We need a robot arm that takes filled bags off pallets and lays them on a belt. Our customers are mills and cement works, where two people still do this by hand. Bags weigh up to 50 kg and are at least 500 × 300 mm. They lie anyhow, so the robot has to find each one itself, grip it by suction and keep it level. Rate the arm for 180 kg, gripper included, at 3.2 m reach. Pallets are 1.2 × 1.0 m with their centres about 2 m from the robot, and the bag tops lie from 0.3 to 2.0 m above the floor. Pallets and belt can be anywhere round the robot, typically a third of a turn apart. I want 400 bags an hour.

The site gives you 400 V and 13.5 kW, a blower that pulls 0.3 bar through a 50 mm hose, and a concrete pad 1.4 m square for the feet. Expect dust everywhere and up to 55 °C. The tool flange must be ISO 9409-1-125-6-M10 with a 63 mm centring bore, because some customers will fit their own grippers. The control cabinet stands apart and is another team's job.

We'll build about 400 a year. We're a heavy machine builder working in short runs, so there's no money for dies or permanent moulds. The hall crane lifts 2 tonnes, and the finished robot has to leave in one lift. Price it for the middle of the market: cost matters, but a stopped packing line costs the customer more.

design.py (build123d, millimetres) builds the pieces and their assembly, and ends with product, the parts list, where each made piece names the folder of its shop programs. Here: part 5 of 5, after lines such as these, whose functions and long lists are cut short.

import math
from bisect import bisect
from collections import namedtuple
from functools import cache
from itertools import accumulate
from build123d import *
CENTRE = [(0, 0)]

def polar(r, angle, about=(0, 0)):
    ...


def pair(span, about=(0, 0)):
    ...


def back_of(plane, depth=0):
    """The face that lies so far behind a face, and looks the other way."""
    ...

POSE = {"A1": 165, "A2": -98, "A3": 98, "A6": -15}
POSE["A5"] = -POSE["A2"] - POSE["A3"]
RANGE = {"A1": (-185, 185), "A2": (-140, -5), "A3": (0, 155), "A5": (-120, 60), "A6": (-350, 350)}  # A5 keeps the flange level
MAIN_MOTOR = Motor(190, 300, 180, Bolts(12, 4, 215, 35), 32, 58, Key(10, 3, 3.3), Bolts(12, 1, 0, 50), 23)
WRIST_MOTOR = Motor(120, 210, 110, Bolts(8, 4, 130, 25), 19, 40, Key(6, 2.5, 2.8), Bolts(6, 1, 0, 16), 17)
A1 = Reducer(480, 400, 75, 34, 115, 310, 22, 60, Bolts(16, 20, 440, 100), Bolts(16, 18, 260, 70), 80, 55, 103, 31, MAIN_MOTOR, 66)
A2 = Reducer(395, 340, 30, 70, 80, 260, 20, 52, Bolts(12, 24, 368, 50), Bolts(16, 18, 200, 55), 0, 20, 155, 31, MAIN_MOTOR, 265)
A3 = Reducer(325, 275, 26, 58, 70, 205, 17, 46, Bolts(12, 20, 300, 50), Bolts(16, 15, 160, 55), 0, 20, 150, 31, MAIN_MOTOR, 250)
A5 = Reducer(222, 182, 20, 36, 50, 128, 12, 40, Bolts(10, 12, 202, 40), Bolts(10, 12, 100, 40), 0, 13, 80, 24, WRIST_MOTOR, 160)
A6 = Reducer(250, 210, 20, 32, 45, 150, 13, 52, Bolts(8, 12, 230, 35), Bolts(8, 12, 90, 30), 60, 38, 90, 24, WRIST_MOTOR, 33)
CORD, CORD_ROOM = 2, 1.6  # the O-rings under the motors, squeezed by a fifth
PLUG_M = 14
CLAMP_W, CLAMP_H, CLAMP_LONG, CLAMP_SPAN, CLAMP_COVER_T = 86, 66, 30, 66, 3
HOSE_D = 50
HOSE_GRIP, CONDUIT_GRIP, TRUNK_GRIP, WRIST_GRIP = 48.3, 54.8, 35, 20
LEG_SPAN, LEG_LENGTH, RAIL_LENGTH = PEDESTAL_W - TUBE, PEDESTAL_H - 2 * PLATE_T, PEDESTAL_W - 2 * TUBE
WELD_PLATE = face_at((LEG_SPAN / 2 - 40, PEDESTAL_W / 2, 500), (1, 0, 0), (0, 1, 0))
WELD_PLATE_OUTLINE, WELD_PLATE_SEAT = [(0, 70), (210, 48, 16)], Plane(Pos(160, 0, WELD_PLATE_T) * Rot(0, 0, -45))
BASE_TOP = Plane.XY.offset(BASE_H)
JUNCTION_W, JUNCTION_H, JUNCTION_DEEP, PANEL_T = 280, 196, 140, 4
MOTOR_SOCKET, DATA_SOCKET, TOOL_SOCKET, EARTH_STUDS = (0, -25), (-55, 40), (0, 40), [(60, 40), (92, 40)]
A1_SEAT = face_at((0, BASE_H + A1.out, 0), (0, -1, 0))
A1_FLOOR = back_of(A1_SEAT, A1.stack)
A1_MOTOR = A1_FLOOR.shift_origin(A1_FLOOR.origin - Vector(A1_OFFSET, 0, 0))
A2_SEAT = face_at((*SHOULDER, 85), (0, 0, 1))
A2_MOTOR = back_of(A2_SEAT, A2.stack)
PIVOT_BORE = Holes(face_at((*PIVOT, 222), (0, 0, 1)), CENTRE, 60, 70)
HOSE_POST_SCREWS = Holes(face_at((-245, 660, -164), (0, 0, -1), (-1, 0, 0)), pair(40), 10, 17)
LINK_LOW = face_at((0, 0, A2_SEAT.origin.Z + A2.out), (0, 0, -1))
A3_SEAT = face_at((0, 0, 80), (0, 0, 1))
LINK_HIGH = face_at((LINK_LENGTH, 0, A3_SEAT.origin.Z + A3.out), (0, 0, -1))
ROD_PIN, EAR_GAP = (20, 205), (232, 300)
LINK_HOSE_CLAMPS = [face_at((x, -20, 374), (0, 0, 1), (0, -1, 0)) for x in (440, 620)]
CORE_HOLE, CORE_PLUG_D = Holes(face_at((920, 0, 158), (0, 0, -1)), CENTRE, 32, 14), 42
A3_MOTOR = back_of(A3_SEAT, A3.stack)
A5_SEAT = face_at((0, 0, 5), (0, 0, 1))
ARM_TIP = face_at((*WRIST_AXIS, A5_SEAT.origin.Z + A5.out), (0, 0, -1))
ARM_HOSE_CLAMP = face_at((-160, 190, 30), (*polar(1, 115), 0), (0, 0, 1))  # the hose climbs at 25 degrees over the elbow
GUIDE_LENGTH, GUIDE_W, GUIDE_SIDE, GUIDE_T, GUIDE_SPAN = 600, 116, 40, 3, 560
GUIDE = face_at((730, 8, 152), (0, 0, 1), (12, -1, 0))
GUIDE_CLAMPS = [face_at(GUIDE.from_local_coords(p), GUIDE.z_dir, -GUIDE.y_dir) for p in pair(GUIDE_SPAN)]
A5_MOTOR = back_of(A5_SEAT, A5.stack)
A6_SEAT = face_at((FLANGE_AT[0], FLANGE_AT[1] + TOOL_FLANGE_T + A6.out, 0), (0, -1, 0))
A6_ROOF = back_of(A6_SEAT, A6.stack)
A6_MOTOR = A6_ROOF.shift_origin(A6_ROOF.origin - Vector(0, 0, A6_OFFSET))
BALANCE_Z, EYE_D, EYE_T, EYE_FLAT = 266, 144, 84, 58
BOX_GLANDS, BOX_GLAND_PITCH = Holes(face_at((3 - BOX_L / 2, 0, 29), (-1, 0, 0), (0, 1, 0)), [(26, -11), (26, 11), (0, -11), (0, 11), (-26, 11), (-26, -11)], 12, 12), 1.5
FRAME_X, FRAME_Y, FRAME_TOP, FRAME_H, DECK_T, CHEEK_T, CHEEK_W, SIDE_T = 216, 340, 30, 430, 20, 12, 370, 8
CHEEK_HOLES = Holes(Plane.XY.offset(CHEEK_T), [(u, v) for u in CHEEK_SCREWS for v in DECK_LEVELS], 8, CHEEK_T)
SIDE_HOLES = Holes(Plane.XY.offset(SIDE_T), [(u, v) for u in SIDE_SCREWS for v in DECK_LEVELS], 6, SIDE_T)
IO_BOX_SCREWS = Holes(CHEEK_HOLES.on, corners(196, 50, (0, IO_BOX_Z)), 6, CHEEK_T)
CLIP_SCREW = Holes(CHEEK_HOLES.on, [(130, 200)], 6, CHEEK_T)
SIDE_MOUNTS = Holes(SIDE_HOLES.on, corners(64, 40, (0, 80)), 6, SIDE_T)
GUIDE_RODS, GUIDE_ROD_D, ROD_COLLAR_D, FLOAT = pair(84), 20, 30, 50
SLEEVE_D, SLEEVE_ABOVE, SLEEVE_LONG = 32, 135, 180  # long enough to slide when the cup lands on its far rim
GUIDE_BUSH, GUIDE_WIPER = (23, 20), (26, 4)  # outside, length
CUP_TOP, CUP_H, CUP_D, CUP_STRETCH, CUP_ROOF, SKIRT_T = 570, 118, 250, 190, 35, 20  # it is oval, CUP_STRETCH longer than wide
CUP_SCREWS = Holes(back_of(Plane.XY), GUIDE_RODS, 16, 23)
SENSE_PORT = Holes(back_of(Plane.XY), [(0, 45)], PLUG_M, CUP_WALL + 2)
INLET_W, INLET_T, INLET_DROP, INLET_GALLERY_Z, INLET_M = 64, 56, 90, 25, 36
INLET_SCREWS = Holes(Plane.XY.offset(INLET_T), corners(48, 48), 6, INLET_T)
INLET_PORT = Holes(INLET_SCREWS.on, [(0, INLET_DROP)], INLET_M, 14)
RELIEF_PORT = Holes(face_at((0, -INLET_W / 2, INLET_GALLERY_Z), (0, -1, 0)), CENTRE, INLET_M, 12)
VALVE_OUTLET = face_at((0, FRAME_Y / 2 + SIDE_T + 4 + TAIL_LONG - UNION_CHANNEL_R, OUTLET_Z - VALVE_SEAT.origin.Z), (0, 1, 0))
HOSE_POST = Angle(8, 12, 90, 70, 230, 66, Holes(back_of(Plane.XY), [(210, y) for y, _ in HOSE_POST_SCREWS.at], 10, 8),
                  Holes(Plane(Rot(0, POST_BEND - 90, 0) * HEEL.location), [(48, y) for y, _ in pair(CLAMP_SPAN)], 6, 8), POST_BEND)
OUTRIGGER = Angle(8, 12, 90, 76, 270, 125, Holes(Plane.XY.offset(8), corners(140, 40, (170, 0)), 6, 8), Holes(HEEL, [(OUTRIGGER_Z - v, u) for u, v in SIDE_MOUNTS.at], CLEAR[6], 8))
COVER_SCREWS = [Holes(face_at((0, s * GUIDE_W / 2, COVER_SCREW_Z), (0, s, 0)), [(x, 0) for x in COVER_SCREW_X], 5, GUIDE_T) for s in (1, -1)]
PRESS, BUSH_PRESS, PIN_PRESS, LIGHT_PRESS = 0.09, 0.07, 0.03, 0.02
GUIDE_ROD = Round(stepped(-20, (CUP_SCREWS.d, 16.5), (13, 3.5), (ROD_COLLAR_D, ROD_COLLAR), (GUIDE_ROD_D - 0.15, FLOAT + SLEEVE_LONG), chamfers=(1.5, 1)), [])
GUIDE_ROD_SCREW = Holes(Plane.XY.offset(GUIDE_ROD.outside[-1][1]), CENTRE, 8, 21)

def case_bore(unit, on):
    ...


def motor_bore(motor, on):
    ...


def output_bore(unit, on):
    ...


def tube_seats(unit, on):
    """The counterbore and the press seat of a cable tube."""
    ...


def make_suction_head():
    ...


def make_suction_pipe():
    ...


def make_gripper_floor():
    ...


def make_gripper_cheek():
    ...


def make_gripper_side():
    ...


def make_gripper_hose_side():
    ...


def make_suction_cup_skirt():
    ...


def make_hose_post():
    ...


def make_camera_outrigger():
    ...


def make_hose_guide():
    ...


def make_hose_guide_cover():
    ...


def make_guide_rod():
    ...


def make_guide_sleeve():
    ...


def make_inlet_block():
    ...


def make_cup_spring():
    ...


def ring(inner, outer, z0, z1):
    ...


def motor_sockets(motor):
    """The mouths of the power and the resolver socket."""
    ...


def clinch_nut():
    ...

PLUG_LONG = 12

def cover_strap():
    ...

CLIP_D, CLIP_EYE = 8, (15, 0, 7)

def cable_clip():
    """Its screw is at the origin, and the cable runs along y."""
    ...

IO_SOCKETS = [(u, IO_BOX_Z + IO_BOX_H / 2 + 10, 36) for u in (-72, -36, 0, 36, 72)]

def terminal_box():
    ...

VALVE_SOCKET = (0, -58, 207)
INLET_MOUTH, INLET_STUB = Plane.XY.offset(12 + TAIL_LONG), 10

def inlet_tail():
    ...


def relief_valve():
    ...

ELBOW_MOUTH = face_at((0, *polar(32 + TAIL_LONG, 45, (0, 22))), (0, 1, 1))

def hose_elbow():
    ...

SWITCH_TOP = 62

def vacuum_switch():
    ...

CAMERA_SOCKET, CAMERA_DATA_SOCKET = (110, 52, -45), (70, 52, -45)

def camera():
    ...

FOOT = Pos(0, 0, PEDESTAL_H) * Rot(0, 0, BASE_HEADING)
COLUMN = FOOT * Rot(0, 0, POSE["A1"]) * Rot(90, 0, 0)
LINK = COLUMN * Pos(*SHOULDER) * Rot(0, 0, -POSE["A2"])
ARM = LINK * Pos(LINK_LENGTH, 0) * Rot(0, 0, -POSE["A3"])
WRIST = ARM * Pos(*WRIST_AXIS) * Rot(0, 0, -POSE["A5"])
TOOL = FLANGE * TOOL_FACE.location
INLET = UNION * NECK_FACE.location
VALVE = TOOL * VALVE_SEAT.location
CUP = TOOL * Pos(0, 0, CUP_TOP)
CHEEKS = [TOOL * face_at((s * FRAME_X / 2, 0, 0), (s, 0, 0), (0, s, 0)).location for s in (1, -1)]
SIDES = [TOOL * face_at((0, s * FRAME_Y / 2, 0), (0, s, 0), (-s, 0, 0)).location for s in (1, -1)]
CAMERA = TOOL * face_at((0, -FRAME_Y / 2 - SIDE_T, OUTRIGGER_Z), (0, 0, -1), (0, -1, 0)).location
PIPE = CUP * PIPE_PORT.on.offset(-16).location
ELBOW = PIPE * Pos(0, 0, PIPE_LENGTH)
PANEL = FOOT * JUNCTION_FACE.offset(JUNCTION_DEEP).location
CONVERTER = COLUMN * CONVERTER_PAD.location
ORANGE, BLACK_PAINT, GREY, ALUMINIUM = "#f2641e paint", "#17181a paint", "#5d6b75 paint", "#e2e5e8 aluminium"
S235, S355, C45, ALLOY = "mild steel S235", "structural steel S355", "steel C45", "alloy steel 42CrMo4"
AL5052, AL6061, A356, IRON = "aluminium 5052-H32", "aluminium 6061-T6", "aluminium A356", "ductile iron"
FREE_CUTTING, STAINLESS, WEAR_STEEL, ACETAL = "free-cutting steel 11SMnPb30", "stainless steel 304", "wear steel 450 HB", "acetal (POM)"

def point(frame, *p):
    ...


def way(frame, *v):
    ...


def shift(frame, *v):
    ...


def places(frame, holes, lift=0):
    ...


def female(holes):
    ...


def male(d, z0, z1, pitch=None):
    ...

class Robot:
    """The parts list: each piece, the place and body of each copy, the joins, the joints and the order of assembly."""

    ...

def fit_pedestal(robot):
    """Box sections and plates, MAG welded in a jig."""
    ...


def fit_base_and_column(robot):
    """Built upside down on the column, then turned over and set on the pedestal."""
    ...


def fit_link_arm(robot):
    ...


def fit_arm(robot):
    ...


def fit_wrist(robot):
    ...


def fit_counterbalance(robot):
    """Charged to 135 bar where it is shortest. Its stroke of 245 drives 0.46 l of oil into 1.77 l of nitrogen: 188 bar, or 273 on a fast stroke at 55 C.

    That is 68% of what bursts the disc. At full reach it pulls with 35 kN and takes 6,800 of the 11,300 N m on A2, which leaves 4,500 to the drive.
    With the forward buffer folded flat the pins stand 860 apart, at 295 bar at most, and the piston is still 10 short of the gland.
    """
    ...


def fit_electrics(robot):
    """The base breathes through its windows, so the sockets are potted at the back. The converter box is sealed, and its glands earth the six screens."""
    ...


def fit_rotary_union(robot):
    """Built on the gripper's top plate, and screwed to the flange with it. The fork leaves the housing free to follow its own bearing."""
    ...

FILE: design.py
def fit_gripper(robot):
    """At 0.3 bar of vacuum the cup's mouth pulls with 2,100 N. With a friction of 0.5 that is twice what a 50 kg bag asks at 5.5 m/s2 sideways, the limit with a bag on."""
    floor, up = TOOL * Pos(0, 0, FRAME_H - DECK_T), (0, 0, -1)
    robot.begin()
    head = robot.put(robot.made("Suction head", make_suction_head, A356, "#e2e5e8 paint", threads=female(CUP_SCREWS)), "suction cup", CUP)
    robot.put(robot.made("Suction cup skirt", make_suction_cup_skirt, "foam", "black foam"), "suction cup", CUP * Pos(0, 0, CUP_H), join=(head, "glue"))
    pipe = robot.put(robot.made("Suction pipe", make_suction_pipe, AL6061, ALUMINIUM), "suction cup", PIPE, join=(head, "glue"))
    robot.put(robot.bought("Hose elbow", hose_elbow, "45 degree elbow, 40 socket to 42 barbed hose tail", "white plastic", material="PVC", grams=130), "suction cup", ELBOW, join=(pipe, "glue"))
    robot.put(robot.bought("Vacuum switch", vacuum_switch, "vacuum switch 24 V, M12 socket", "stainless steel", grams=90, threads=male(PLUG_M, 0, -PLUG_LONG)), "suction cup", *places(CUP, SENSE_PORT))
    rods = places(CUP, CUP_SCREWS)
    robot.put(robot.made("Guide rod", make_guide_rod, C45, "chrome", threads=male(CUP_SCREWS.d, -3.5, GUIDE_ROD.outside[0][1])), "suction cup", *rods)  # with thread lock
    robot.put(robot.made("Cup spring", make_cup_spring, STAINLESS, "stainless steel"), "suction cup", *rods, travel=320)
    robot.begin()
    deck_plate = robot.put(robot.made("Gripper floor", make_gripper_floor, AL6061, ALUMINIUM), "flange", floor)
    bush = robot.bought("Guide bush", lambda: ring(GUIDE_ROD_D, GUIDE_BUSH[0] + BUSH_PRESS, -GUIDE_BUSH[1], 0), "PTFE-lined plain bearing ISO 3547, 20 x 23 x 20", grams=15)
    wiper = robot.bought("Guide wiper", lambda: ring(GUIDE_ROD_D - 0.6, GUIDE_WIPER[0] + 0.2, -GUIDE_WIPER[1], 0), "rod wiper 20 x 26 x 4", "black rubber", material="rubber NBR", grams=2)
    for p in GUIDE_RODS:
        sleeve = robot.put(robot.made("Guide sleeve", make_guide_sleeve, S355, "zinc steel"), "flange", floor * Pos(*p), side=up, join=(deck_plate, "press"))
        for mouth in (floor * Pos(*p, -SLEEVE_ABOVE) * Rot(180, 0, 0), floor * Pos(*p, SLEEVE_LONG - SLEEVE_ABOVE)):
            robot.put(bush, "flange", mouth * Pos(0, 0, -GUIDE_WIPER[1]), travel=30, join=(sleeve, "press"))
            robot.put(wiper, "flange", mouth, travel=10, join=(sleeve, "press"))
    robot.end("gripper floor", way(TOOL, *up), SLEEVE_LONG + 30)
    robot.wide_washers("suction cup", CUP, CUP_SCREWS._replace(d=GUIDE_ROD_SCREW.d), 20, GUIDE_ROD_SCREW.on.origin.Z)
    robot.end("suction unit", way(TOOL), 200)
    cheek = robot.made("Gripper cheek", make_gripper_cheek, AL6061, ALUMINIUM)

    def wall(name, frame, holes, length):
        robot.put(name, "flange", frame)
        robot.screws("flange", frame, holes, length)
    wall(cheek, CHEEKS[1], CHEEK_HOLES, 30)
    inside = CHEEKS[1] * Pos(*CLIP_SCREW.at[0]) * Rot(180, 0, 0)
    clip = robot.put(robot.bought("Cable clip", cable_clip, "rubber-lined cable clip DIN 3016, 8 x 15", "zinc steel", grams=9), "flange", inside, travel=20)
    screw = robot.screws("flange", inside, CLIP_SCREW._replace(on=Plane.XY, at=CENTRE), 12, 2)
    robot.through(2, shift(inside, 0, 0, FRAME_X))
    robot.holds["cheek"] = {"by": clip, "at": point(inside, *CLIP_EYE), "along": way(inside, 0, 1, 0), "after": screw}
    wall(cheek, CHEEKS[0], CHEEK_HOLES, 30)
    robot.put(robot.made("Gripper hose side", make_gripper_hose_side, AL6061, "#aab4b6 paint"), "flange", SIDES[0], travel=20)
    robot.through(1, shift(SIDES[0], 0, 3, 0), shift(SIDES[0], 0, 0, 70))  # onto the valve's tail, under the union's neck
    robot.screws("flange", SIDES[0], SIDE_HOLES, 20)
    wall(robot.made("Gripper side", make_gripper_side, AL6061, "#aab4b6 paint"), SIDES[1], SIDE_HOLES, 20)
    robot.put(robot.bought("Terminal box", terminal_box, "Ethernet fieldbus I/O box 24 V with two-port switch, a Y-coded hybrid inlet and four more M12 sockets", "#b9c0bd plastic", grams=650), "flange", CHEEKS[1] * Pos(0, 0, CHEEK_T))
    robot.screws("flange", CHEEKS[1], IO_BOX_SCREWS, 16, 6)
    robot.through(1, shift(CHEEKS[1], 0, 0, 200))
    robot.lay("Cup hose")
    robot.cuff("outlet", "flange", VALVE * VALVE_OUTLET.location, "Vacuum valve-1")
    robot.cuff("elbow", "suction cup", ELBOW * ELBOW_MOUTH.location, "Hose elbow-1")
    robot.put(robot.made("Camera outrigger", make_camera_outrigger, AL5052, ALUMINIUM), "flange", CAMERA, side=(1, 0, 0))
    robot.screws("flange", SIDES[1], SIDE_MOUNTS, 16, OUTRIGGER.t)
    threads = female(OUTRIGGER.holes._replace(on=Plane.XY, deep=14))
    robot.put(robot.bought("3D camera", camera, "3D camera 24 V 30 W, with Ethernet", "#262b31 paint", grams=2400, threads=threads), "flange", CAMERA, side=(0, 0, -1))
    robot.screws("flange", CAMERA, OUTRIGGER.holes, 20)


def fit_inlet(robot):
    robot.sprung_in("Port O-ring", "wrist", INLET * Pos(0, 0, -CORD_ROOM / 2))
    robot.begin()
    robot.put(robot.made("Inlet block", make_inlet_block, AL6061, ALUMINIUM), "wrist", INLET)
    stub = male(INLET_M, 0, -INLET_STUB)  # both with thread sealant
    robot.put(robot.bought("Inlet tail", inlet_tail, "barbed hose tail 42, M36x2", ALUMINIUM, grams=90, threads=stub), "wrist", *places(INLET, INLET_PORT))
    robot.put(robot.bought("Relief valve", relief_valve, "vacuum relief valve M36x2, set to 0.35 bar", "white plastic", grams=80, threads=stub), "wrist", *places(INLET, RELIEF_PORT))
    robot.end("inlet block", way(INLET), 30)
    robot.screws("wrist", INLET, INLET_SCREWS, 65)


def fit_hose_holders(robot):
    """The hose is clamped on both sides of each joint; along the arm it lies in a covered guide."""
    post = COLUMN * HOSE_POST_SCREWS.on.location * Rot(0, 0, -90) * Rot(180, 0, 0) * Pos(-HOSE_POST.holes.at[0][0], 0, -HOSE_POST.t)
    post = robot.bracket(robot.made("Hose post", make_hose_post, S235, "zinc steel"), HOSE_POST, "column", post, 20)
    guide = ARM * GUIDE.location
    robot.begin()
    tray = robot.put(robot.made("Hose guide", make_hose_guide, "steel DC01", BLACK_PAINT), "arm", guide)
    for holes in COVER_SCREWS:
        robot.put(robot.bought("Clinch nut", clinch_nut, "CLINCH M5", "zinc steel"), "arm", *places(guide, holes._replace(on=back_of(holes.on, GUIDE_T))), travel=10, join=(tray, "press"))
    robot.end("hose guide", way(guide), 60)
    robot.lay("Vacuum hose")
    robot.cuff("inlet", "wrist", places(INLET, INLET_PORT)[0] * INLET_MOUTH.location, "Inlet tail-1")
    for hold, on, outward in zip(("guide 1", "guide 2"), GUIDE_CLAMPS, (-1, 1)):
        spot = ARM * on.offset(GUIDE_T).location
        robot.clamp(hold, "arm", spot, HOSE_GRIP)
        robot.holds[hold]["at"] = point(spot, 0, outward * (CLAMP_LONG / 2 - 1), CLAMP_H / 2)  # the free length starts at the clamp's mouth
    robot.clamp("back", "arm", ARM * ARM_HOSE_CLAMP.location, HOSE_GRIP)
    for k, on in enumerate(LINK_HOSE_CLAMPS, 1):
        robot.clamp(f"link {k}", "link arm", LINK * on.location, HOSE_GRIP)
    robot.clamp("post", "column", post, HOSE_GRIP, 75)
    robot.clamp("leg", "base", WELD_PLATE.location * WELD_PLATE_SEAT.location, HOSE_GRIP, 75)
    cover = robot.put(robot.made("Hose guide cover", make_hose_guide_cover, "PC", "#5a4036 plastic"), "arm", guide, travel=100)
    for holes in COVER_SCREWS:
        robot.put(robot.bought("Cover washer", lambda: ring(5.3, 15, 0, 1.2), "large washer ISO 7093, 5.3 x 15 x 1.2", "zinc steel", grams=1.5), "arm", *places(guide, holes, GUIDE_T), travel=10)
        robot.screws("arm", guide, holes, 10, GUIDE_T + 1.2, locked=False)
    strap = robot.bought("Cover strap", cover_strap, "hook-and-loop strap 16 x 450", "black plastic", material="PA6", grams=6, flexible=True)
    straps = robot.stand(strap, "arm", *[guide * Pos(*p) for p in pair(GUIDE_SPAN - 80)])
    robot.step(straps, in_place="tied")
    robot.joins += [[name, cover, "tie"] for name in straps]


def parts_list():
    robot = Robot()
    for fit in (fit_pedestal, fit_base_and_column, fit_link_arm, fit_arm, fit_wrist, fit_electrics, fit_counterbalance, fit_rotary_union, fit_gripper, fit_inlet, fit_hose_holders):
        fit(robot)
    robot.joints.append({"name": "cup float", "type": "slide", "on": "flange", "moves": "suction cup", "at": point(TOOL, 0, 0, FRAME_H), "axis": way(TOOL, 0, 0, -1), "range": [0, FLOAT]})
    robot.joints.sort(key=lambda joint: joint["name"] not in RANGE)
    return robot

def tolerances():
    """The bores that locate a reducer or motor, or take a pressed piece."""
    def bores(grade, *seats):
        return [{"at": point(spot, 0, 0, -holes.deep / 2), "d": holes.d, "size": grade, "ra": 1.6} for holes in seats for spot in places(Location(), holes)]
    return {name: {"features": features} for name, features in {
        "Base frame": bores("H8", output_bore(A1, BASE_TOP)),
        "Rotating column": bores("H8", case_bore(A1, A1_SEAT), case_bore(A2, A2_SEAT), motor_bore(MAIN_MOTOR, A1_MOTOR), motor_bore(MAIN_MOTOR, A2_MOTOR))
        + bores("H7", tube_seats(A1, A1_FLOOR)[1], PIVOT_BORE),
        "Link arm": bores("H8", output_bore(A2, LINK_LOW), output_bore(A3, LINK_HIGH), CORE_HOLE),
        "Arm": bores("H8", case_bore(A3, A3_SEAT), motor_bore(MAIN_MOTOR, A3_MOTOR), output_bore(A5, ARM_TIP)),
        "Swing frame": bores("H8", case_bore(A5, A5_SEAT), case_bore(A6, A6_SEAT), motor_bore(WRIST_MOTOR, A5_MOTOR), motor_bore(WRIST_MOTOR, A6_MOTOR))
        + bores("H7", tube_seats(A6, A6_ROOF)[1])}.items()}


def move(a1, a2, a3, a6, seconds, cup=0):
    angles = {"A1": a1, "A2": a2, "A3": a3, "A5": -a2 - a3, "A6": a6}
    return {"move": {axis: angle - POSE[axis] for axis, angle in angles.items()} | {"cup float": cup}, "seconds": seconds}


# Wiring. The controller stands in a cabinet of its own, so the cables end at the connector panel
# 400 V from the cabinet's five servo drives: 14 A over a cycle (21 A at standstill torque, 56 A peak) to A1, A2 and A3, 6 A (16 A peak) to A5 and A6, through the motor socket and one cable each
# 24 V from the cabinet's brake outputs: 1.2 A a brake, on a pair in each motor cable; the cabinet's stop circuit cuts drives and brakes
# 24 V, 0.4 A and RS-485 through the data socket to the converter board, which feeds and reads each resolver and winding sensor on a cable of its own
# 24 V, 2.2 A and Ethernet through the tool socket and a hybrid cable to the gripper's I/O box, and from there to valve (0.75 A), camera (1.25 A) and vacuum switch
# Protective earth from the panel's stud to column and link arm, and to base frame, junction box and pedestal; each wire has a screw of its own

DATA_CORES = ("+24V", "GND", "RS485_A", "RS485_B")
COLOURS = ("brown", "white", "green", "yellow", "grey", "pink", "blue", "red")
MOTOR_CABLE = {MAIN_MOTOR: ("M23 6", 4, 0.75, 14), WRIST_MOTOR: ("M17 6", 1, 0.5, 6)}
MOTOR_PINS = {"U": "1", "V": "2", "W": "6", "BRAKE": "4", "BRAKE_0V": "5"}  # the 5+PE servo insert: its third place is the leading earth contact
# The tool cable on an M12 plug of Y code, IEC 61076-2-113: two twisted pairs of 100 ohm in a screen of their own, and four supply cores
TOOL_PAIRS = ("TD_P", "white-orange"), ("TD_N", "orange"), ("RD_P", "white-green"), ("RD_N", "green")
TOOL_SUPPLY = ("US_0V", "blue"), ("UA_0V", "white"), ("US", "brown"), ("UA", "black")
CONDUIT, RESOLVER_CABLE_D, TOOL_CABLE_D, EARTH_WIRE = "conduit 42", 5.4, 8.1, "4 mm2 green-yellow flex"
IO_BOX = CHEEKS[1] * Pos(0, 0, CHEEK_T)
# The gripper's cable lies in a coil under the flange, which opens and closes as A6 turns; a clip keeps that from its plug
TOOL_COIL = [(*polar(85, 45 * k, (0, -16)), 100 + 4 * k) for k in range(1, 15)]


def resolver_cores(axis):
    return "EXC_P", "EXC_N", f"{axis}_SIN", "VMID", f"{axis}_COS", "VMID", f"{axis}_TEMP", "GND"


def led(frame, *points):
    return [point(frame, *p) for p in points]


def plug(on, by, frame, at, out, **more):
    return {"on": on, "by": by, "at": point(frame, *at), "out": way(frame, *out), **more}


def breakout(frame, at, along):
    return {"at": point(frame, *at), "along": way(frame, *along)}


def cable_set(robot):
    inward = (0, 0, -1)
    ends = {"motors": plug("Connector panel-1", "heavy-duty 32", PANEL, (*MOTOR_SOCKET, PANEL_T - 16), inward, drawn="Motor socket-1", amps=25, mm2=4),
            "data": plug("Connector panel-1", "M17 8", PANEL, (*DATA_SOCKET, PANEL_T - 14), inward, drawn="Signal socket-1", keyed="coding 1"),
            "tool": plug("Connector panel-1", "M17 8", PANEL, (*TOOL_SOCKET, PANEL_T - 14), inward, drawn="Tool socket-1", keyed="hybrid insert"),
            **{f"{name} earth": robot.earths[f"{name} earth"] for name in ("base", "column", "onward", "link")},
            "converter": {"board": "Converter board-1", "ref": "J1", "fitted_in_place": True},
            "gripper": plug("Terminal box-1", "M12 8", IO_BOX, IO_SOCKETS[2], (0, 1, 0), after="Terminal box-1", keyed="Y-coded")}
    cables = [{"kind": "4x0.25 screened robot cable", "from": "data", "to": "converter", "cores": [[net, str(k + 1), str(k + 1), COLOURS[k], 0.4 if k < 2 else 0.05] for k, net in enumerate(DATA_CORES)]},
              {"kind": "4x0.5+2x2x0.14 hybrid robot cable, Cat5e twisted pairs screened apart from the supply", "d": TOOL_CABLE_D, "from": "tool", "to": "gripper",
               "cores": [[net, str(pin), str(pin), f"{colour} 0.14 mm2", 0.05] for pin, (net, colour) in enumerate(TOOL_PAIRS, 1)]
               + [[net, str(pin), str(pin), colour, 1.4] for pin, (net, colour) in enumerate(TOOL_SUPPLY, 5)]}]
    for k, (axis, (housing, frame, motor)) in enumerate(robot.motors.items()):
        (power, resolver), (by, phase, brake, amps) = motor_sockets(motor), MOTOR_CABLE[motor]
        marked = {"keyed": "numbered sleeve, and cut to length"}
        ends |= {f"{axis} power": plug(housing, by, frame, power, (0, 1, 0), **marked), f"{axis} resolver": plug(housing, "M17 8", frame, resolver, (0, 1, 0), **marked),
                 f"{axis} input": {"board": "Converter board-1", "ref": f"J{k + 2}", "fitted_in_place": True, **marked}}
        cores = [("U", "black", amps), ("V", "brown", amps), ("W", "grey", amps), ("BRAKE", f"red {brake} mm2", 1.2), ("BRAKE_0V", f"blue {brake} mm2", 1.2)]
        cables += [{"kind": f"4x{phase}+2x{brake} screened robot cable", "from": "motors", "to": f"{axis} power",
                    "cores": [[f"{axis}_{net}", str(6 * k + pin), MOTOR_PINS[net], *rest] for pin, (net, *rest) in enumerate(cores, 1)] + [["PE", f"PE{k + 1}", "PE", "green-yellow", 0]]},
                   {"kind": "4x2x0.14 twisted pair screened robot cable", "d": RESOLVER_CABLE_D, "from": f"{axis} input", "to": f"{axis} resolver",
                    "cores": [[net, str(pin + 1), str(pin + 1), COLOURS[pin], 0.05] for pin, net in enumerate(resolver_cores(axis))]}]
    glands = {f"gland {k}": end for k, end in enumerate(["converter", *(f"{axis} input" for axis in robot.motors)], 1)}
    holds = {name: robot.holds[name] for name in ("base", "column", *glands, "outlet", "shoulder", "elbow", "arm", "tip", "wrist", "cheek")} | {
        "window front": breakout(COLUMN, (-5, 595, -100), (-0.2, 0, -1)), "window rear": breakout(COLUMN, (-200, 570, -172), (-1, 0, 0)),
        "fan": breakout(COLUMN, (-325, 535, -232), (-0.7, -0.6, -0.4)), "A1": breakout(COLUMN, (-70, 690, -270), (-0.5, 1, 0)), "A2": breakout(COLUMN, (50, 660, -320), (1, 0.2, -0.5)),
        "A3": breakout(ARM, (260, 100, -260), (0, -0.8, -0.6)), "A5 A6": breakout(WRIST, (188, -20, -130), (0, 0.2, -1))}
    runs = [{"via": ["motors", 250, "base"], "cover": "ties"}, ["data", 250, "base"], ["tool", 242, "base"], ["base earth", 262, *led(PANEL, (25, 35, -40)), "base"],
            {"via": ["base", 1430, *led(FOOT, (-190, 45, 140), (-100, 190, 75), (65, 220, 42), (205, 105, 32), (190, -40, 32), (75, -40, 42), (8, -4, 105), (0, 0, 220)), "column"], "cover": "braid"},
            ["column", 215, *led(COLUMN, (30, 570, 25), (85, 520, 55)), "column earth"], ["column", 225, *led(COLUMN, (30, 570, -25), (85, 520, -55)), "onward earth"],
            ["shoulder", 180, *led(LINK, (90, -10, 228), (92, 45, 216)), "link earth"],
            ["column", 155, *led(COLUMN, (0, 572, -25)), "window front"],
            {"via": ["window front", 240, *led(COLUMN, (-90, 580, -172)), "window rear"], "cover": "braid"},
            ["window front", 240, *led(COLUMN, (-30, 615, -225)), "A1"], ["A1", 170, "A1 power"], ["A1", 135, "A1 resolver"],
            ["window front", 265, *led(COLUMN, (-15, 620, -230)), "A2"], ["A2", 144, "A2 power"], ["A2", 150, "A2 resolver"],
            {"via": ["window rear", 155, *led(COLUMN, (-270, 565, -195)), "fan"], "cover": "braid"},
            *(["fan", length, point(spot, 0, 0, 70), gland, 135, end] for (gland, end), spot, length in zip(glands.items(), places(CONVERTER, BOX_GLANDS), (215, 190, 215, 190, 190, 215))),
            {"via": ["window rear", 430, *led(COLUMN, (-290, 565, -115), (-320, 545, 20)), "outlet"], "cover": "braid"},
            {"via": ["outlet", 1045, *led(COLUMN, (-315, 495, 280), (-200, 470, 355), (0, 475, 385), (200, 488, 385), (330, 560, 335)), "shoulder"], "cover": CONDUIT},
            {"via": ["shoulder", 1325, *led(LINK, (150, -25, 222), (650, -10, 260), (1180, 0, 226), (1255, 0, 240)), "elbow"], "cover": "braid"},
            {"via": ["elbow", 680, *led(ARM, (15, -25, 375), (95, 15, 420), (195, 80, 395), (255, 145, 290), (275, 185, 170)), "arm"], "cover": CONDUIT},
            ["arm", 355, *led(ARM, (272, 180, -140)), "A3"], ["A3", 205, "A3 power"], ["A3", 160, "A3 resolver"],
            {"via": ["arm", 1150, *led(ARM, (300, 190, -40), (370, 182, -75), (445, 155, -40), (510, 100, -5), (620, 5, 25), (770, -90, 70), (900, -100, 140), (1010, -100, 178)), "tip"], "cover": "braid"},
            {"via": ["tip", 540, *led(ARM, (1200, -100, 200), (1330, -100, 240), (1430, -115, 175)), "wrist"], "cover": "braid"},
            ["wrist", 200, *led(WRIST, (198, -42, -45)), "A5 A6"], ["A5 A6", 170, "A5 power"], ["A5 A6", 170, "A5 resolver"],
            ["A5 A6", 325, *led(WRIST, (185, 20, -260), (225, 65, -310)), "A6 power"], ["A5 A6", 355, *led(WRIST, (200, 10, -260), (260, 50, -315)), "A6 resolver"],
            ["wrist", 1800, *led(WRIST, (222, -25, -15), (245, 35, -8), (280, -10, 0), (280, -150, 0)), *led(TOOL, (0, 0, 56), *TOOL_COIL, (-80, -145, 156)), "cheek"],
            ["cheek", 270, *led(TOOL, (-95, -110, 275), (-125, -45, 285)), "gripper"]]
    earths = [["PE", f"{a} earth.1", f"{b} earth.1", EARTH_WIRE] for a, b in (("base", "column"), ("onward", "link"))]  # arm and wrist are earthed through their motors
    return {"name": "Cable set", "after": robot.laid["Cable set"], "ends": ends, "holds": holds, "runs": runs, "cables": cables, "wires": earths}


def bond(robot, name, first, last, *way_there):
    ends = {end: robot.earths[f"{end} earth"] for end in (first, last)}
    return {"name": name, "after": robot.laid[name], "ends": ends, "runs": [[first, *way_there, last]], "wires": [["PE", f"{first}.1", f"{last}.1", EARTH_WIRE]]}


def gripper_lead(name, socket, end, amps, *way_there, kind="M12 sensor cable", d=5):
    ends = {"box": plug("Terminal box-1", end["by"], IO_BOX, IO_SOCKETS[socket], (0, 1, 0), keyed="numbered sleeve"), "unit": end}
    return {"name": name, "ends": ends, "runs": [["box", *way_there, "unit"]], "cables": [{"kind": kind, "d": d, "from": "box", "to": "unit", "amps": amps}]}


def vacuum_hose(name, first, last, holds, *way_there):
    return {"name": name, "ends": {"in": first, "out": last}, "holds": holds, "runs": [["in", *way_there, "out"]],
            "cables": [{"kind": "white PU spiral suction hose", "d": HOSE_D, "from": "in", "to": "out"}]}


def harnesses(robot):
    # The suction hose is wire-wound, 42 in the bore. Its loop behind the pedestal is cut long enough for all of A1, and its slack lies on the floor in mid travel.
    # The loop at the wrist ends on the rotary union's housing, so A6 neither bends nor twists it
    blower = {"by": "open", "at": [LEG_SPAN / 2, 1100, HOSE_D / 2 + 2], "out": [0, -1, 0]}  # it goes on to the cell's blower
    return [cable_set(robot),
            bond(robot, "Base bond", "panel", "frame", 225, *led(PANEL, (100, 5, -25), (105, 35, -80), (85, 58, -125))),
            bond(robot, "Box bond", "post", "box", 110, *led(PANEL, (-85, 55, -120))),
            bond(robot, "Pedestal bond", "foot", "pedestal", 105),
            gripper_lead("Valve lead", 0, plug("Vacuum valve-1", "M12 4", VALVE, VALVE_SOCKET, (0, 0, 1)), 0.75, 290, *led(TOOL, (-148, 68, 245), (-110, 56, 295), (-60, 50, 345), (-18, 48, 345))),
            gripper_lead("Switch lead", 1, plug("Vacuum switch-1", "M12 4", places(CUP, SENSE_PORT)[0], (0, 0, SWITCH_TOP), (0, 0, 1)), 0.05,
                         410, *led(TOOL, (-138, 22, 255), (-95, -15, 275), (-40, -60, 295), (0, -50, 370))),
            gripper_lead("Camera lead", 3, plug("3D camera-1", "M12 4", CAMERA, CAMERA_SOCKET, (0, 1, 0)), 1.25, 400, *led(TOOL, (-170, -80, 270), (-185, -220, 260))),
            gripper_lead("Camera data lead", 4, plug("3D camera-1", "M12 8", CAMERA, CAMERA_DATA_SOCKET, (0, 1, 0), keyed="X-coded"), 0.05,
                         290, *led(TOOL, (-158, -110, 245), (-160, -200, 235)), kind="Cat6", d=6),
            vacuum_hose("Vacuum hose", blower, robot.cuffs["inlet"], {name: robot.holds[name] for name in ("leg", "post", "link 1", "link 2", "back", "guide 1", "guide 2")},
                        820, [475, 800, 50], [475, 640, 280], "leg",
                        4600, [400, 1100, 600], [-50, 1300, 400], [-550, 1050, 250], [-740, 600, 450], [-650, 130, 1000], [-560, -80, 1350], [-440, -200, 1800], "post",
                        1350, *led(COLUMN, (-215, 950, 30), (-110, 850, 270), (20, 720, 450), (230, 700, 470), (335, 850, 420)), "link 1", 180, "link 2",
                        1450, *led(LINK, (895, 40, 412), (1092, 250, 400), (1352, 350, 240), (1510, 300, 90)), "back",
                        755, *led(ARM, (0, 268, 42), (150, 224, 85), (270, 128, 150), (370, 55, 185)), "guide 1", GUIDE_SPAN + CLAMP_LONG - 2, "guide 2",
                        1520, *led(ARM, (1250, -40, 230), (1450, -75, 390), (1535, -160, 610), (1525, -310, 715), (1500, -410, 580)))
            | {"after": robot.laid["Vacuum hose"]},
            vacuum_hose("Cup hose", robot.cuffs["outlet"], robot.cuffs["elbow"], {}, 480, *led(TOOL, (0, 335, 270), (0, 370, 420))) | {"after": robot.laid["Cup hose"]}]


if __name__ == "__main__":
    robot = parts_list()
    assembly = Compound(children=[
        *robot.copies("Foot plate"),  # Foot plate
        *robot.copies("Pedestal leg"),  # Pedestal leg
        *robot.copies("Foot gusset"),  # Foot gusset
        *robot.copies("Pedestal rail"),  # Pedestal rail
        *robot.copies("Pedestal top"),  # Pedestal top
        *robot.copies("Weld plate"),  # Weld plate
        *robot.copies("Locating pin"),  # Locating pin
        *robot.copies("Glide plate"),  # Glide plate
        *robot.copies("Countersunk screw M5x16, thread lock"),  # Countersunk screw M5x16, thread lock
        *robot.copies("Rotating column"),  # Rotating column
        *robot.copies("Case pin"),  # Case pin
        *robot.copies("A1 reducer case"),  # A1 reducer case
        *robot.copies("A1 reducer carrier"),  # A1 reducer carrier
        *robot.copies("A1 reducer lobed disc"),  # A1 reducer lobed disc
        *robot.copies("A1 reducer crankshaft"),  # A1 reducer crankshaft
        *robot.copies("A1 reducer main bearing"),  # A1 reducer main bearing
        *robot.copies("A1 reducer lip seal"),  # A1 reducer lip seal
        *robot.copies("A1 reducer centre gear"),  # A1 reducer centre gear
        *robot.copies("A1 reducer upper gear bearing"),  # A1 reducer upper gear bearing
        *robot.copies("A1 reducer lower gear bearing"),  # A1 reducer lower gear bearing
        *robot.copies("A1 O-ring"),  # A1 O-ring
        *robot.copies("Drain plug"),  # Drain plug
        *robot.copies("Screw M16x100, thread lock"),  # Screw M16x100, thread lock
        *robot.copies("Stop lug"),  # Stop lug
        *robot.copies("Screw M16x120, thread lock"),  # Screw M16x120, thread lock
        *robot.copies("A1 cable tube"),  # A1 cable tube
        *robot.copies("A1 tube O-ring"),  # A1 tube O-ring
        *robot.copies("Wide washer"),  # Wide washer
        *robot.copies("Screw M8x16, thread lock"),  # Screw M8x16, thread lock
        *robot.copies("A1 tube seal"),  # A1 tube seal
        *robot.copies("Base frame"),  # Base frame
        *robot.copies("Screw M16x70, thread lock"),  # Screw M16x70, thread lock
        *robot.copies("Foot washer"),  # Foot washer
        *robot.copies("Foot bolt"),  # Foot bolt
        *robot.copies("Foot nut"),  # Foot nut
        *robot.copies("Crush tube"),  # Crush tube
        *robot.copies("Trailing stop plate"),  # Trailing stop plate
        *robot.copies("Stop cap"),  # Stop cap
        *robot.copies("Screw M10x25, thread lock"),  # Screw M10x25, thread lock
        *robot.copies("A1 gauge holder"),  # A1 gauge holder
        *robot.copies("Screw M8x20, thread lock"),  # Screw M8x20, thread lock
        *robot.copies("Zeroing cartridge"),  # Zeroing cartridge
        *robot.copies("Gauge spring"),  # Gauge spring
        *robot.copies("Gauge pin"),  # Gauge pin
        *robot.copies("Gauge clip"),  # Gauge clip
        *robot.copies("Cartridge cap"),  # Cartridge cap
        *robot.copies("Main motor housing"),  # Main motor housing
        *robot.copies("Main motor rotor"),  # Main motor rotor
        *robot.copies("Main motor stator"),  # Main motor stator
        *robot.copies("Main motor brake"),  # Main motor brake
        *robot.copies("Main motor resolver"),  # Main motor resolver
        *robot.copies("Main motor bearing"),  # Main motor bearing
        *robot.copies("Oil plug"),  # Oil plug
        *robot.copies("Main flange O-ring"),  # Main flange O-ring
        *robot.copies("A1 pinion"),  # A1 pinion
        *robot.copies("A1 end washer"),  # A1 end washer
        *robot.copies("Countersunk screw M12x30, thread lock"),  # Countersunk screw M12x30, thread lock
        *robot.copies("Screw M12x35, thread lock"),  # Screw M12x35, thread lock
        *robot.copies("A2 reducer case"),  # A2 reducer case
        *robot.copies("A2 reducer carrier"),  # A2 reducer carrier
        *robot.copies("A2 reducer lobed disc"),  # A2 reducer lobed disc
        *robot.copies("A2 reducer crankshaft"),  # A2 reducer crankshaft
        *robot.copies("A2 reducer main bearing"),  # A2 reducer main bearing
        *robot.copies("A2 reducer lip seal"),  # A2 reducer lip seal
        *robot.copies("A2 reducer input gear"),  # A2 reducer input gear
        *robot.copies("A2 O-ring"),  # A2 O-ring
        *robot.copies("Screw M12x50, thread lock"),  # Screw M12x50, thread lock
        *robot.copies("Crush cup"),  # Crush cup
        *robot.copies("Link arm"),  # Link arm
        *robot.copies("Screw M16x55, thread lock"),  # Screw M16x55, thread lock
        *robot.copies("Core plug"),  # Core plug
        *robot.copies("Arm"),  # Arm
        *robot.copies("A3 reducer case"),  # A3 reducer case
        *robot.copies("A3 reducer carrier"),  # A3 reducer carrier
        *robot.copies("A3 reducer lobed disc"),  # A3 reducer lobed disc
        *robot.copies("A3 reducer crankshaft"),  # A3 reducer crankshaft
        *robot.copies("A3 reducer main bearing"),  # A3 reducer main bearing
        *robot.copies("A3 reducer lip seal"),  # A3 reducer lip seal
        *robot.copies("A3 reducer input gear"),  # A3 reducer input gear
        *robot.copies("A3 O-ring"),  # A3 O-ring
        *robot.copies("Stop buffer"),  # Stop buffer
        *robot.copies("Screw M6x16, thread lock"),  # Screw M6x16, thread lock
        *robot.copies("Swing frame"),  # Swing frame
        *robot.copies("A5 reducer case"),  # A5 reducer case
        *robot.copies("A5 reducer carrier"),  # A5 reducer carrier
        *robot.copies("A5 reducer lobed disc"),  # A5 reducer lobed disc
        *robot.copies("A5 reducer crankshaft"),  # A5 reducer crankshaft
        *robot.copies("A5 reducer main bearing"),  # A5 reducer main bearing
        *robot.copies("A5 reducer lip seal"),  # A5 reducer lip seal
        *robot.copies("A5 reducer input gear"),  # A5 reducer input gear
        *robot.copies("A5 O-ring"),  # A5 O-ring
        *robot.copies("Screw M10x40, thread lock"),  # Screw M10x40, thread lock
        *robot.copies("A6 reducer case"),  # A6 reducer case
        *robot.copies("A6 reducer carrier"),  # A6 reducer carrier
        *robot.copies("A6 reducer lobed disc"),  # A6 reducer lobed disc
        *robot.copies("A6 reducer crankshaft"),  # A6 reducer crankshaft
        *robot.copies("A6 reducer main bearing"),  # A6 reducer main bearing
        *robot.copies("A6 reducer lip seal"),  # A6 reducer lip seal
        *robot.copies("A6 reducer centre gear"),  # A6 reducer centre gear
        *robot.copies("A6 reducer upper gear bearing"),  # A6 reducer upper gear bearing
        *robot.copies("A6 reducer lower gear bearing"),  # A6 reducer lower gear bearing
        *robot.copies("A6 O-ring"),  # A6 O-ring
        *robot.copies("Screw M8x35, thread lock"),  # Screw M8x35, thread lock
        *robot.copies("A6 cable tube"),  # A6 cable tube
        *robot.copies("A6 tube O-ring"),  # A6 tube O-ring
        *robot.copies("A6 tube seal"),  # A6 tube seal
        *robot.copies("Tool flange"),  # Tool flange
        *robot.copies("Screw M8x30, thread lock"),  # Screw M8x30, thread lock
        *robot.copies("Flange pin"),  # Flange pin
        *robot.copies("Wrist buffer"),  # Wrist buffer
        *robot.copies("Screw M5x12, thread lock"),  # Screw M5x12, thread lock
        *robot.copies("A6 gauge holder"),  # A6 gauge holder
        *robot.copies("Screw M6x20, thread lock"),  # Screw M6x20, thread lock
        *robot.copies("Wrist motor housing"),  # Wrist motor housing
        *robot.copies("Wrist motor rotor"),  # Wrist motor rotor
        *robot.copies("Wrist motor stator"),  # Wrist motor stator
        *robot.copies("Wrist motor brake"),  # Wrist motor brake
        *robot.copies("Wrist motor resolver"),  # Wrist motor resolver
        *robot.copies("Wrist motor bearing"),  # Wrist motor bearing
        *robot.copies("Wrist flange O-ring"),  # Wrist flange O-ring
        *robot.copies("Screw M8x25, thread lock"),  # Screw M8x25, thread lock
        *robot.copies("A6 pinion"),  # A6 pinion
        *robot.copies("A6 end washer"),  # A6 end washer
        *robot.copies("Countersunk screw M6x16, thread lock"),  # Countersunk screw M6x16, thread lock
        *robot.copies("Wrist cover"),  # Wrist cover
        *robot.copies("Junction box"),  # Junction box
        *robot.copies("Toothed lock washer"),  # Toothed lock washer
        *robot.copies("Screw M6x12"),  # Screw M6x12
        *robot.copies("Converter box"),  # Converter box
        *robot.copies("Bonded washer"),  # Bonded washer
        *robot.copies("Thermal pad"),  # Thermal pad
        *robot.copies("Converter board"),  # Converter board
        *robot.copies("Screw M3x8, thread lock"),  # Screw M3x8, thread lock
        *robot.copies("Cable gland"),  # Cable gland
        *robot.copies("Conduit flange"),  # Conduit flange
        *robot.copies("Clamp bracket"),  # Clamp bracket
        *robot.copies("Connector panel"),  # Connector panel
        *robot.copies("Motor socket"),  # Motor socket
        *robot.copies("Screw M4x8, thread lock"),  # Screw M4x8, thread lock
        *robot.copies("Signal socket"),  # Signal socket
        *robot.copies("Tool socket"),  # Tool socket
        *robot.copies("Socket nut"),  # Socket nut
        *robot.copies("Screw M6x20"),  # Screw M6x20
        *robot.copies("Screw M6x16"),  # Screw M6x16
        *robot.copies("Earth nut"),  # Earth nut
        *robot.copies("Screw M8x160, thread lock"),  # Screw M8x160, thread lock
        *robot.copies("Clamp half 35"),  # Clamp half 35
        *robot.copies("Clamp cover"),  # Clamp cover
        *robot.copies("Screw M6x80, thread lock"),  # Screw M6x80, thread lock
        *robot.copies("Nut plate"),  # Nut plate
        *robot.copies("Clamp half 48"),  # Clamp half 48
        *robot.copies("Clamp half 20"),  # Clamp half 20
        *robot.copies("Converter seal"),  # Converter seal
        *robot.copies("Converter lid"),  # Converter lid
        *robot.copies("Pivot pin"),  # Pivot pin
        *robot.copies("Cylinder eye"),  # Cylinder eye
        *robot.copies("Cylinder barrel"),  # Cylinder barrel
        *robot.copies("Cylinder head"),  # Cylinder head
        *robot.copies("Rod eye"),  # Rod eye
        *robot.copies("Rod eye bearing"),  # Rod eye bearing
        *robot.copies("Rod eye circlip"),  # Rod eye circlip
        *robot.copies("Piston rod"),  # Piston rod
        *robot.copies("Cylinder gland"),  # Cylinder gland
        *robot.copies("Gland O-ring"),  # Gland O-ring
        *robot.copies("Rod seal"),  # Rod seal
        *robot.copies("Rod wiper"),  # Rod wiper
        *robot.copies("Piston"),  # Piston
        *robot.copies("Piston seal"),  # Piston seal
        *robot.copies("Piston wiper"),  # Piston wiper
        *robot.copies("Piston guide ring"),  # Piston guide ring
        *robot.copies("Screw M10x30, thread lock"),  # Screw M10x30, thread lock
        *robot.copies("Accumulator"),  # Accumulator
        *robot.copies("Pressure gauge"),  # Pressure gauge
        *robot.copies("Filling valve"),  # Filling valve
        *robot.copies("Rupture plug"),  # Rupture plug
        *robot.copies("Breather"),  # Breather
        *robot.copies("Pivot bearing"),  # Pivot bearing
        *robot.copies("Eye cover"),  # Eye cover
        *robot.copies("Rod spacer"),  # Rod spacer
        *robot.copies("Pivot retainer"),  # Pivot retainer
        *robot.copies("Rod pin"),  # Rod pin
        *robot.copies("Centring ring"),  # Centring ring
        *robot.copies("Gripper top"),  # Gripper top
        *robot.copies("Suction head"),  # Suction head
        *robot.copies("Suction cup skirt"),  # Suction cup skirt
        *robot.copies("Suction pipe"),  # Suction pipe
        *robot.copies("Hose elbow"),  # Hose elbow
        *robot.copies("Vacuum switch"),  # Vacuum switch
        *robot.copies("Guide rod"),  # Guide rod
        *robot.copies("Cup spring"),  # Cup spring
        *robot.copies("Gripper floor"),  # Gripper floor
        *robot.copies("Guide sleeve"),  # Guide sleeve
        *robot.copies("Guide bush"),  # Guide bush
        *robot.copies("Guide wiper"),  # Guide wiper
        *robot.copies("Gripper cheek"),  # Gripper cheek
        *robot.copies("Cable clip"),  # Cable clip
        *robot.copies("Screw M6x12, thread lock"),  # Screw M6x12, thread lock
        *robot.copies("Gripper side"),  # Gripper side
        *robot.copies("Terminal box"),  # Terminal box
        *robot.copies("Union rotor"),  # Union rotor
        *robot.copies("Union housing"),  # Union housing
        *robot.copies("Port O-ring"),  # Port O-ring
        *robot.copies("Screw M10x65, thread lock"),  # Screw M10x65, thread lock
        *robot.copies("Union fork"),  # Union fork
        *robot.copies("Inlet block"),  # Inlet block
        *robot.copies("Inlet tail"),  # Inlet tail
        *robot.copies("Relief valve"),  # Relief valve
        *robot.copies("Screw M6x65, thread lock"),  # Screw M6x65, thread lock
        *robot.copies("Gripper hose side"),  # Gripper hose side
        *robot.copies("Vacuum valve"),  # Vacuum valve
        *robot.copies("Hose cuff"),  # Hose cuff
        *robot.copies("Hose clip"),  # Hose clip
        *robot.copies("Camera outrigger"),  # Camera outrigger
        *robot.copies("3D camera"),  # 3D camera
        *robot.copies("Hose post"),  # Hose post
        *robot.copies("Screw M10x20, thread lock"),  # Screw M10x20, thread lock
        *robot.copies("Hose guide"),  # Hose guide
        *robot.copies("Clinch nut"),  # Clinch nut
        *robot.copies("Clamp half 55"),  # Clamp half 55
        *robot.copies("Screw M6x75, thread lock"),  # Screw M6x75, thread lock
        *robot.copies("Hose guide cover"),  # Hose guide cover
        *robot.copies("Cover washer"),  # Cover washer
        *robot.copies("Screw M5x10"),  # Screw M5x10
        *robot.copies("Cover strap"),  # Cover strap
    ])
    product = {
        "name": "Bag palletizing robot arm, five axes, on a pedestal, with suction gripper",
        "yearly": 400,
        "pieces": robot.pieces,
        "bodies": robot.bodies,
        "joins": robot.joins,
        "joints": robot.joints,
        "couples": robot.couples,
        "drives": robot.drives,
        "loops": [{"between": ["piston rod", "link arm"], "at": point(LINK, *ROD_PIN, BALANCE_Z), "axis": way(LINK)}],
        "followers": [{"joint": "trailing stop", "between": [f"Trailing stop plate-{k}", "Stop lug-1"], "pushed": True} for k in (1, 2)],
        # The controller limits the axes; their buffers stand just beyond the ends of the ranges
        "stops": [*robot.stops,
                  {"joint": "cup float", "at": 0, "between": ["Wide washer-5", "Guide sleeve-1"]},
                  {"joint": "cup float", "at": FLOAT, "between": ["Guide rod-1", "Guide sleeve-1"]}],
        # The counterbalance's gas is a spring too, and is not among these
        "springs": robot.springs + [{"copy": f"Cup spring-{k}", "from": ["suction cup", point(CUP, *p, 0)], "to": ["flange", point(TOOL, *p, FRAME_H)]} for k, p in enumerate(GUIDE_RODS, 1)],
        "tools": [{"on": "Tool flange-1", "at": point(TOOL), "payload_kg": 180}],  # the gripper's own weight is part of these
        "tolerances": tolerances(),
        "harnesses": harnesses(robot),
        "order": robot.benches[0],
        "show": [move(20, -80, 100, 30, 1.6), move(20, -46, 112, 30, 0.9, 30), move(20, -84, 100, 30, 0.9), move(150, -80, 104, -60, 2.4), move(150, -56, 104, -60, 0.7), move(165, -98, 98, -15, 0.9)],
        "stands": False,
        "mounted": [f"Foot plate-{k}" for k in range(1, 5)],  # on the site's own anchors
        "spec": {"grams": 1683000, "volts": 400, "watts": 13500, "ambient": 55, "loads": [{"in": "Cylinder barrel-1", "bar": 400}],
                 "flows": [{"of": "air", "bar": 0.3, "in": point(CUP, 0, 0, CUP_H - 30), "out": point(ELBOW * ELBOW_MOUTH.location, 0, 0, -5), "bore": 30}]},
    }
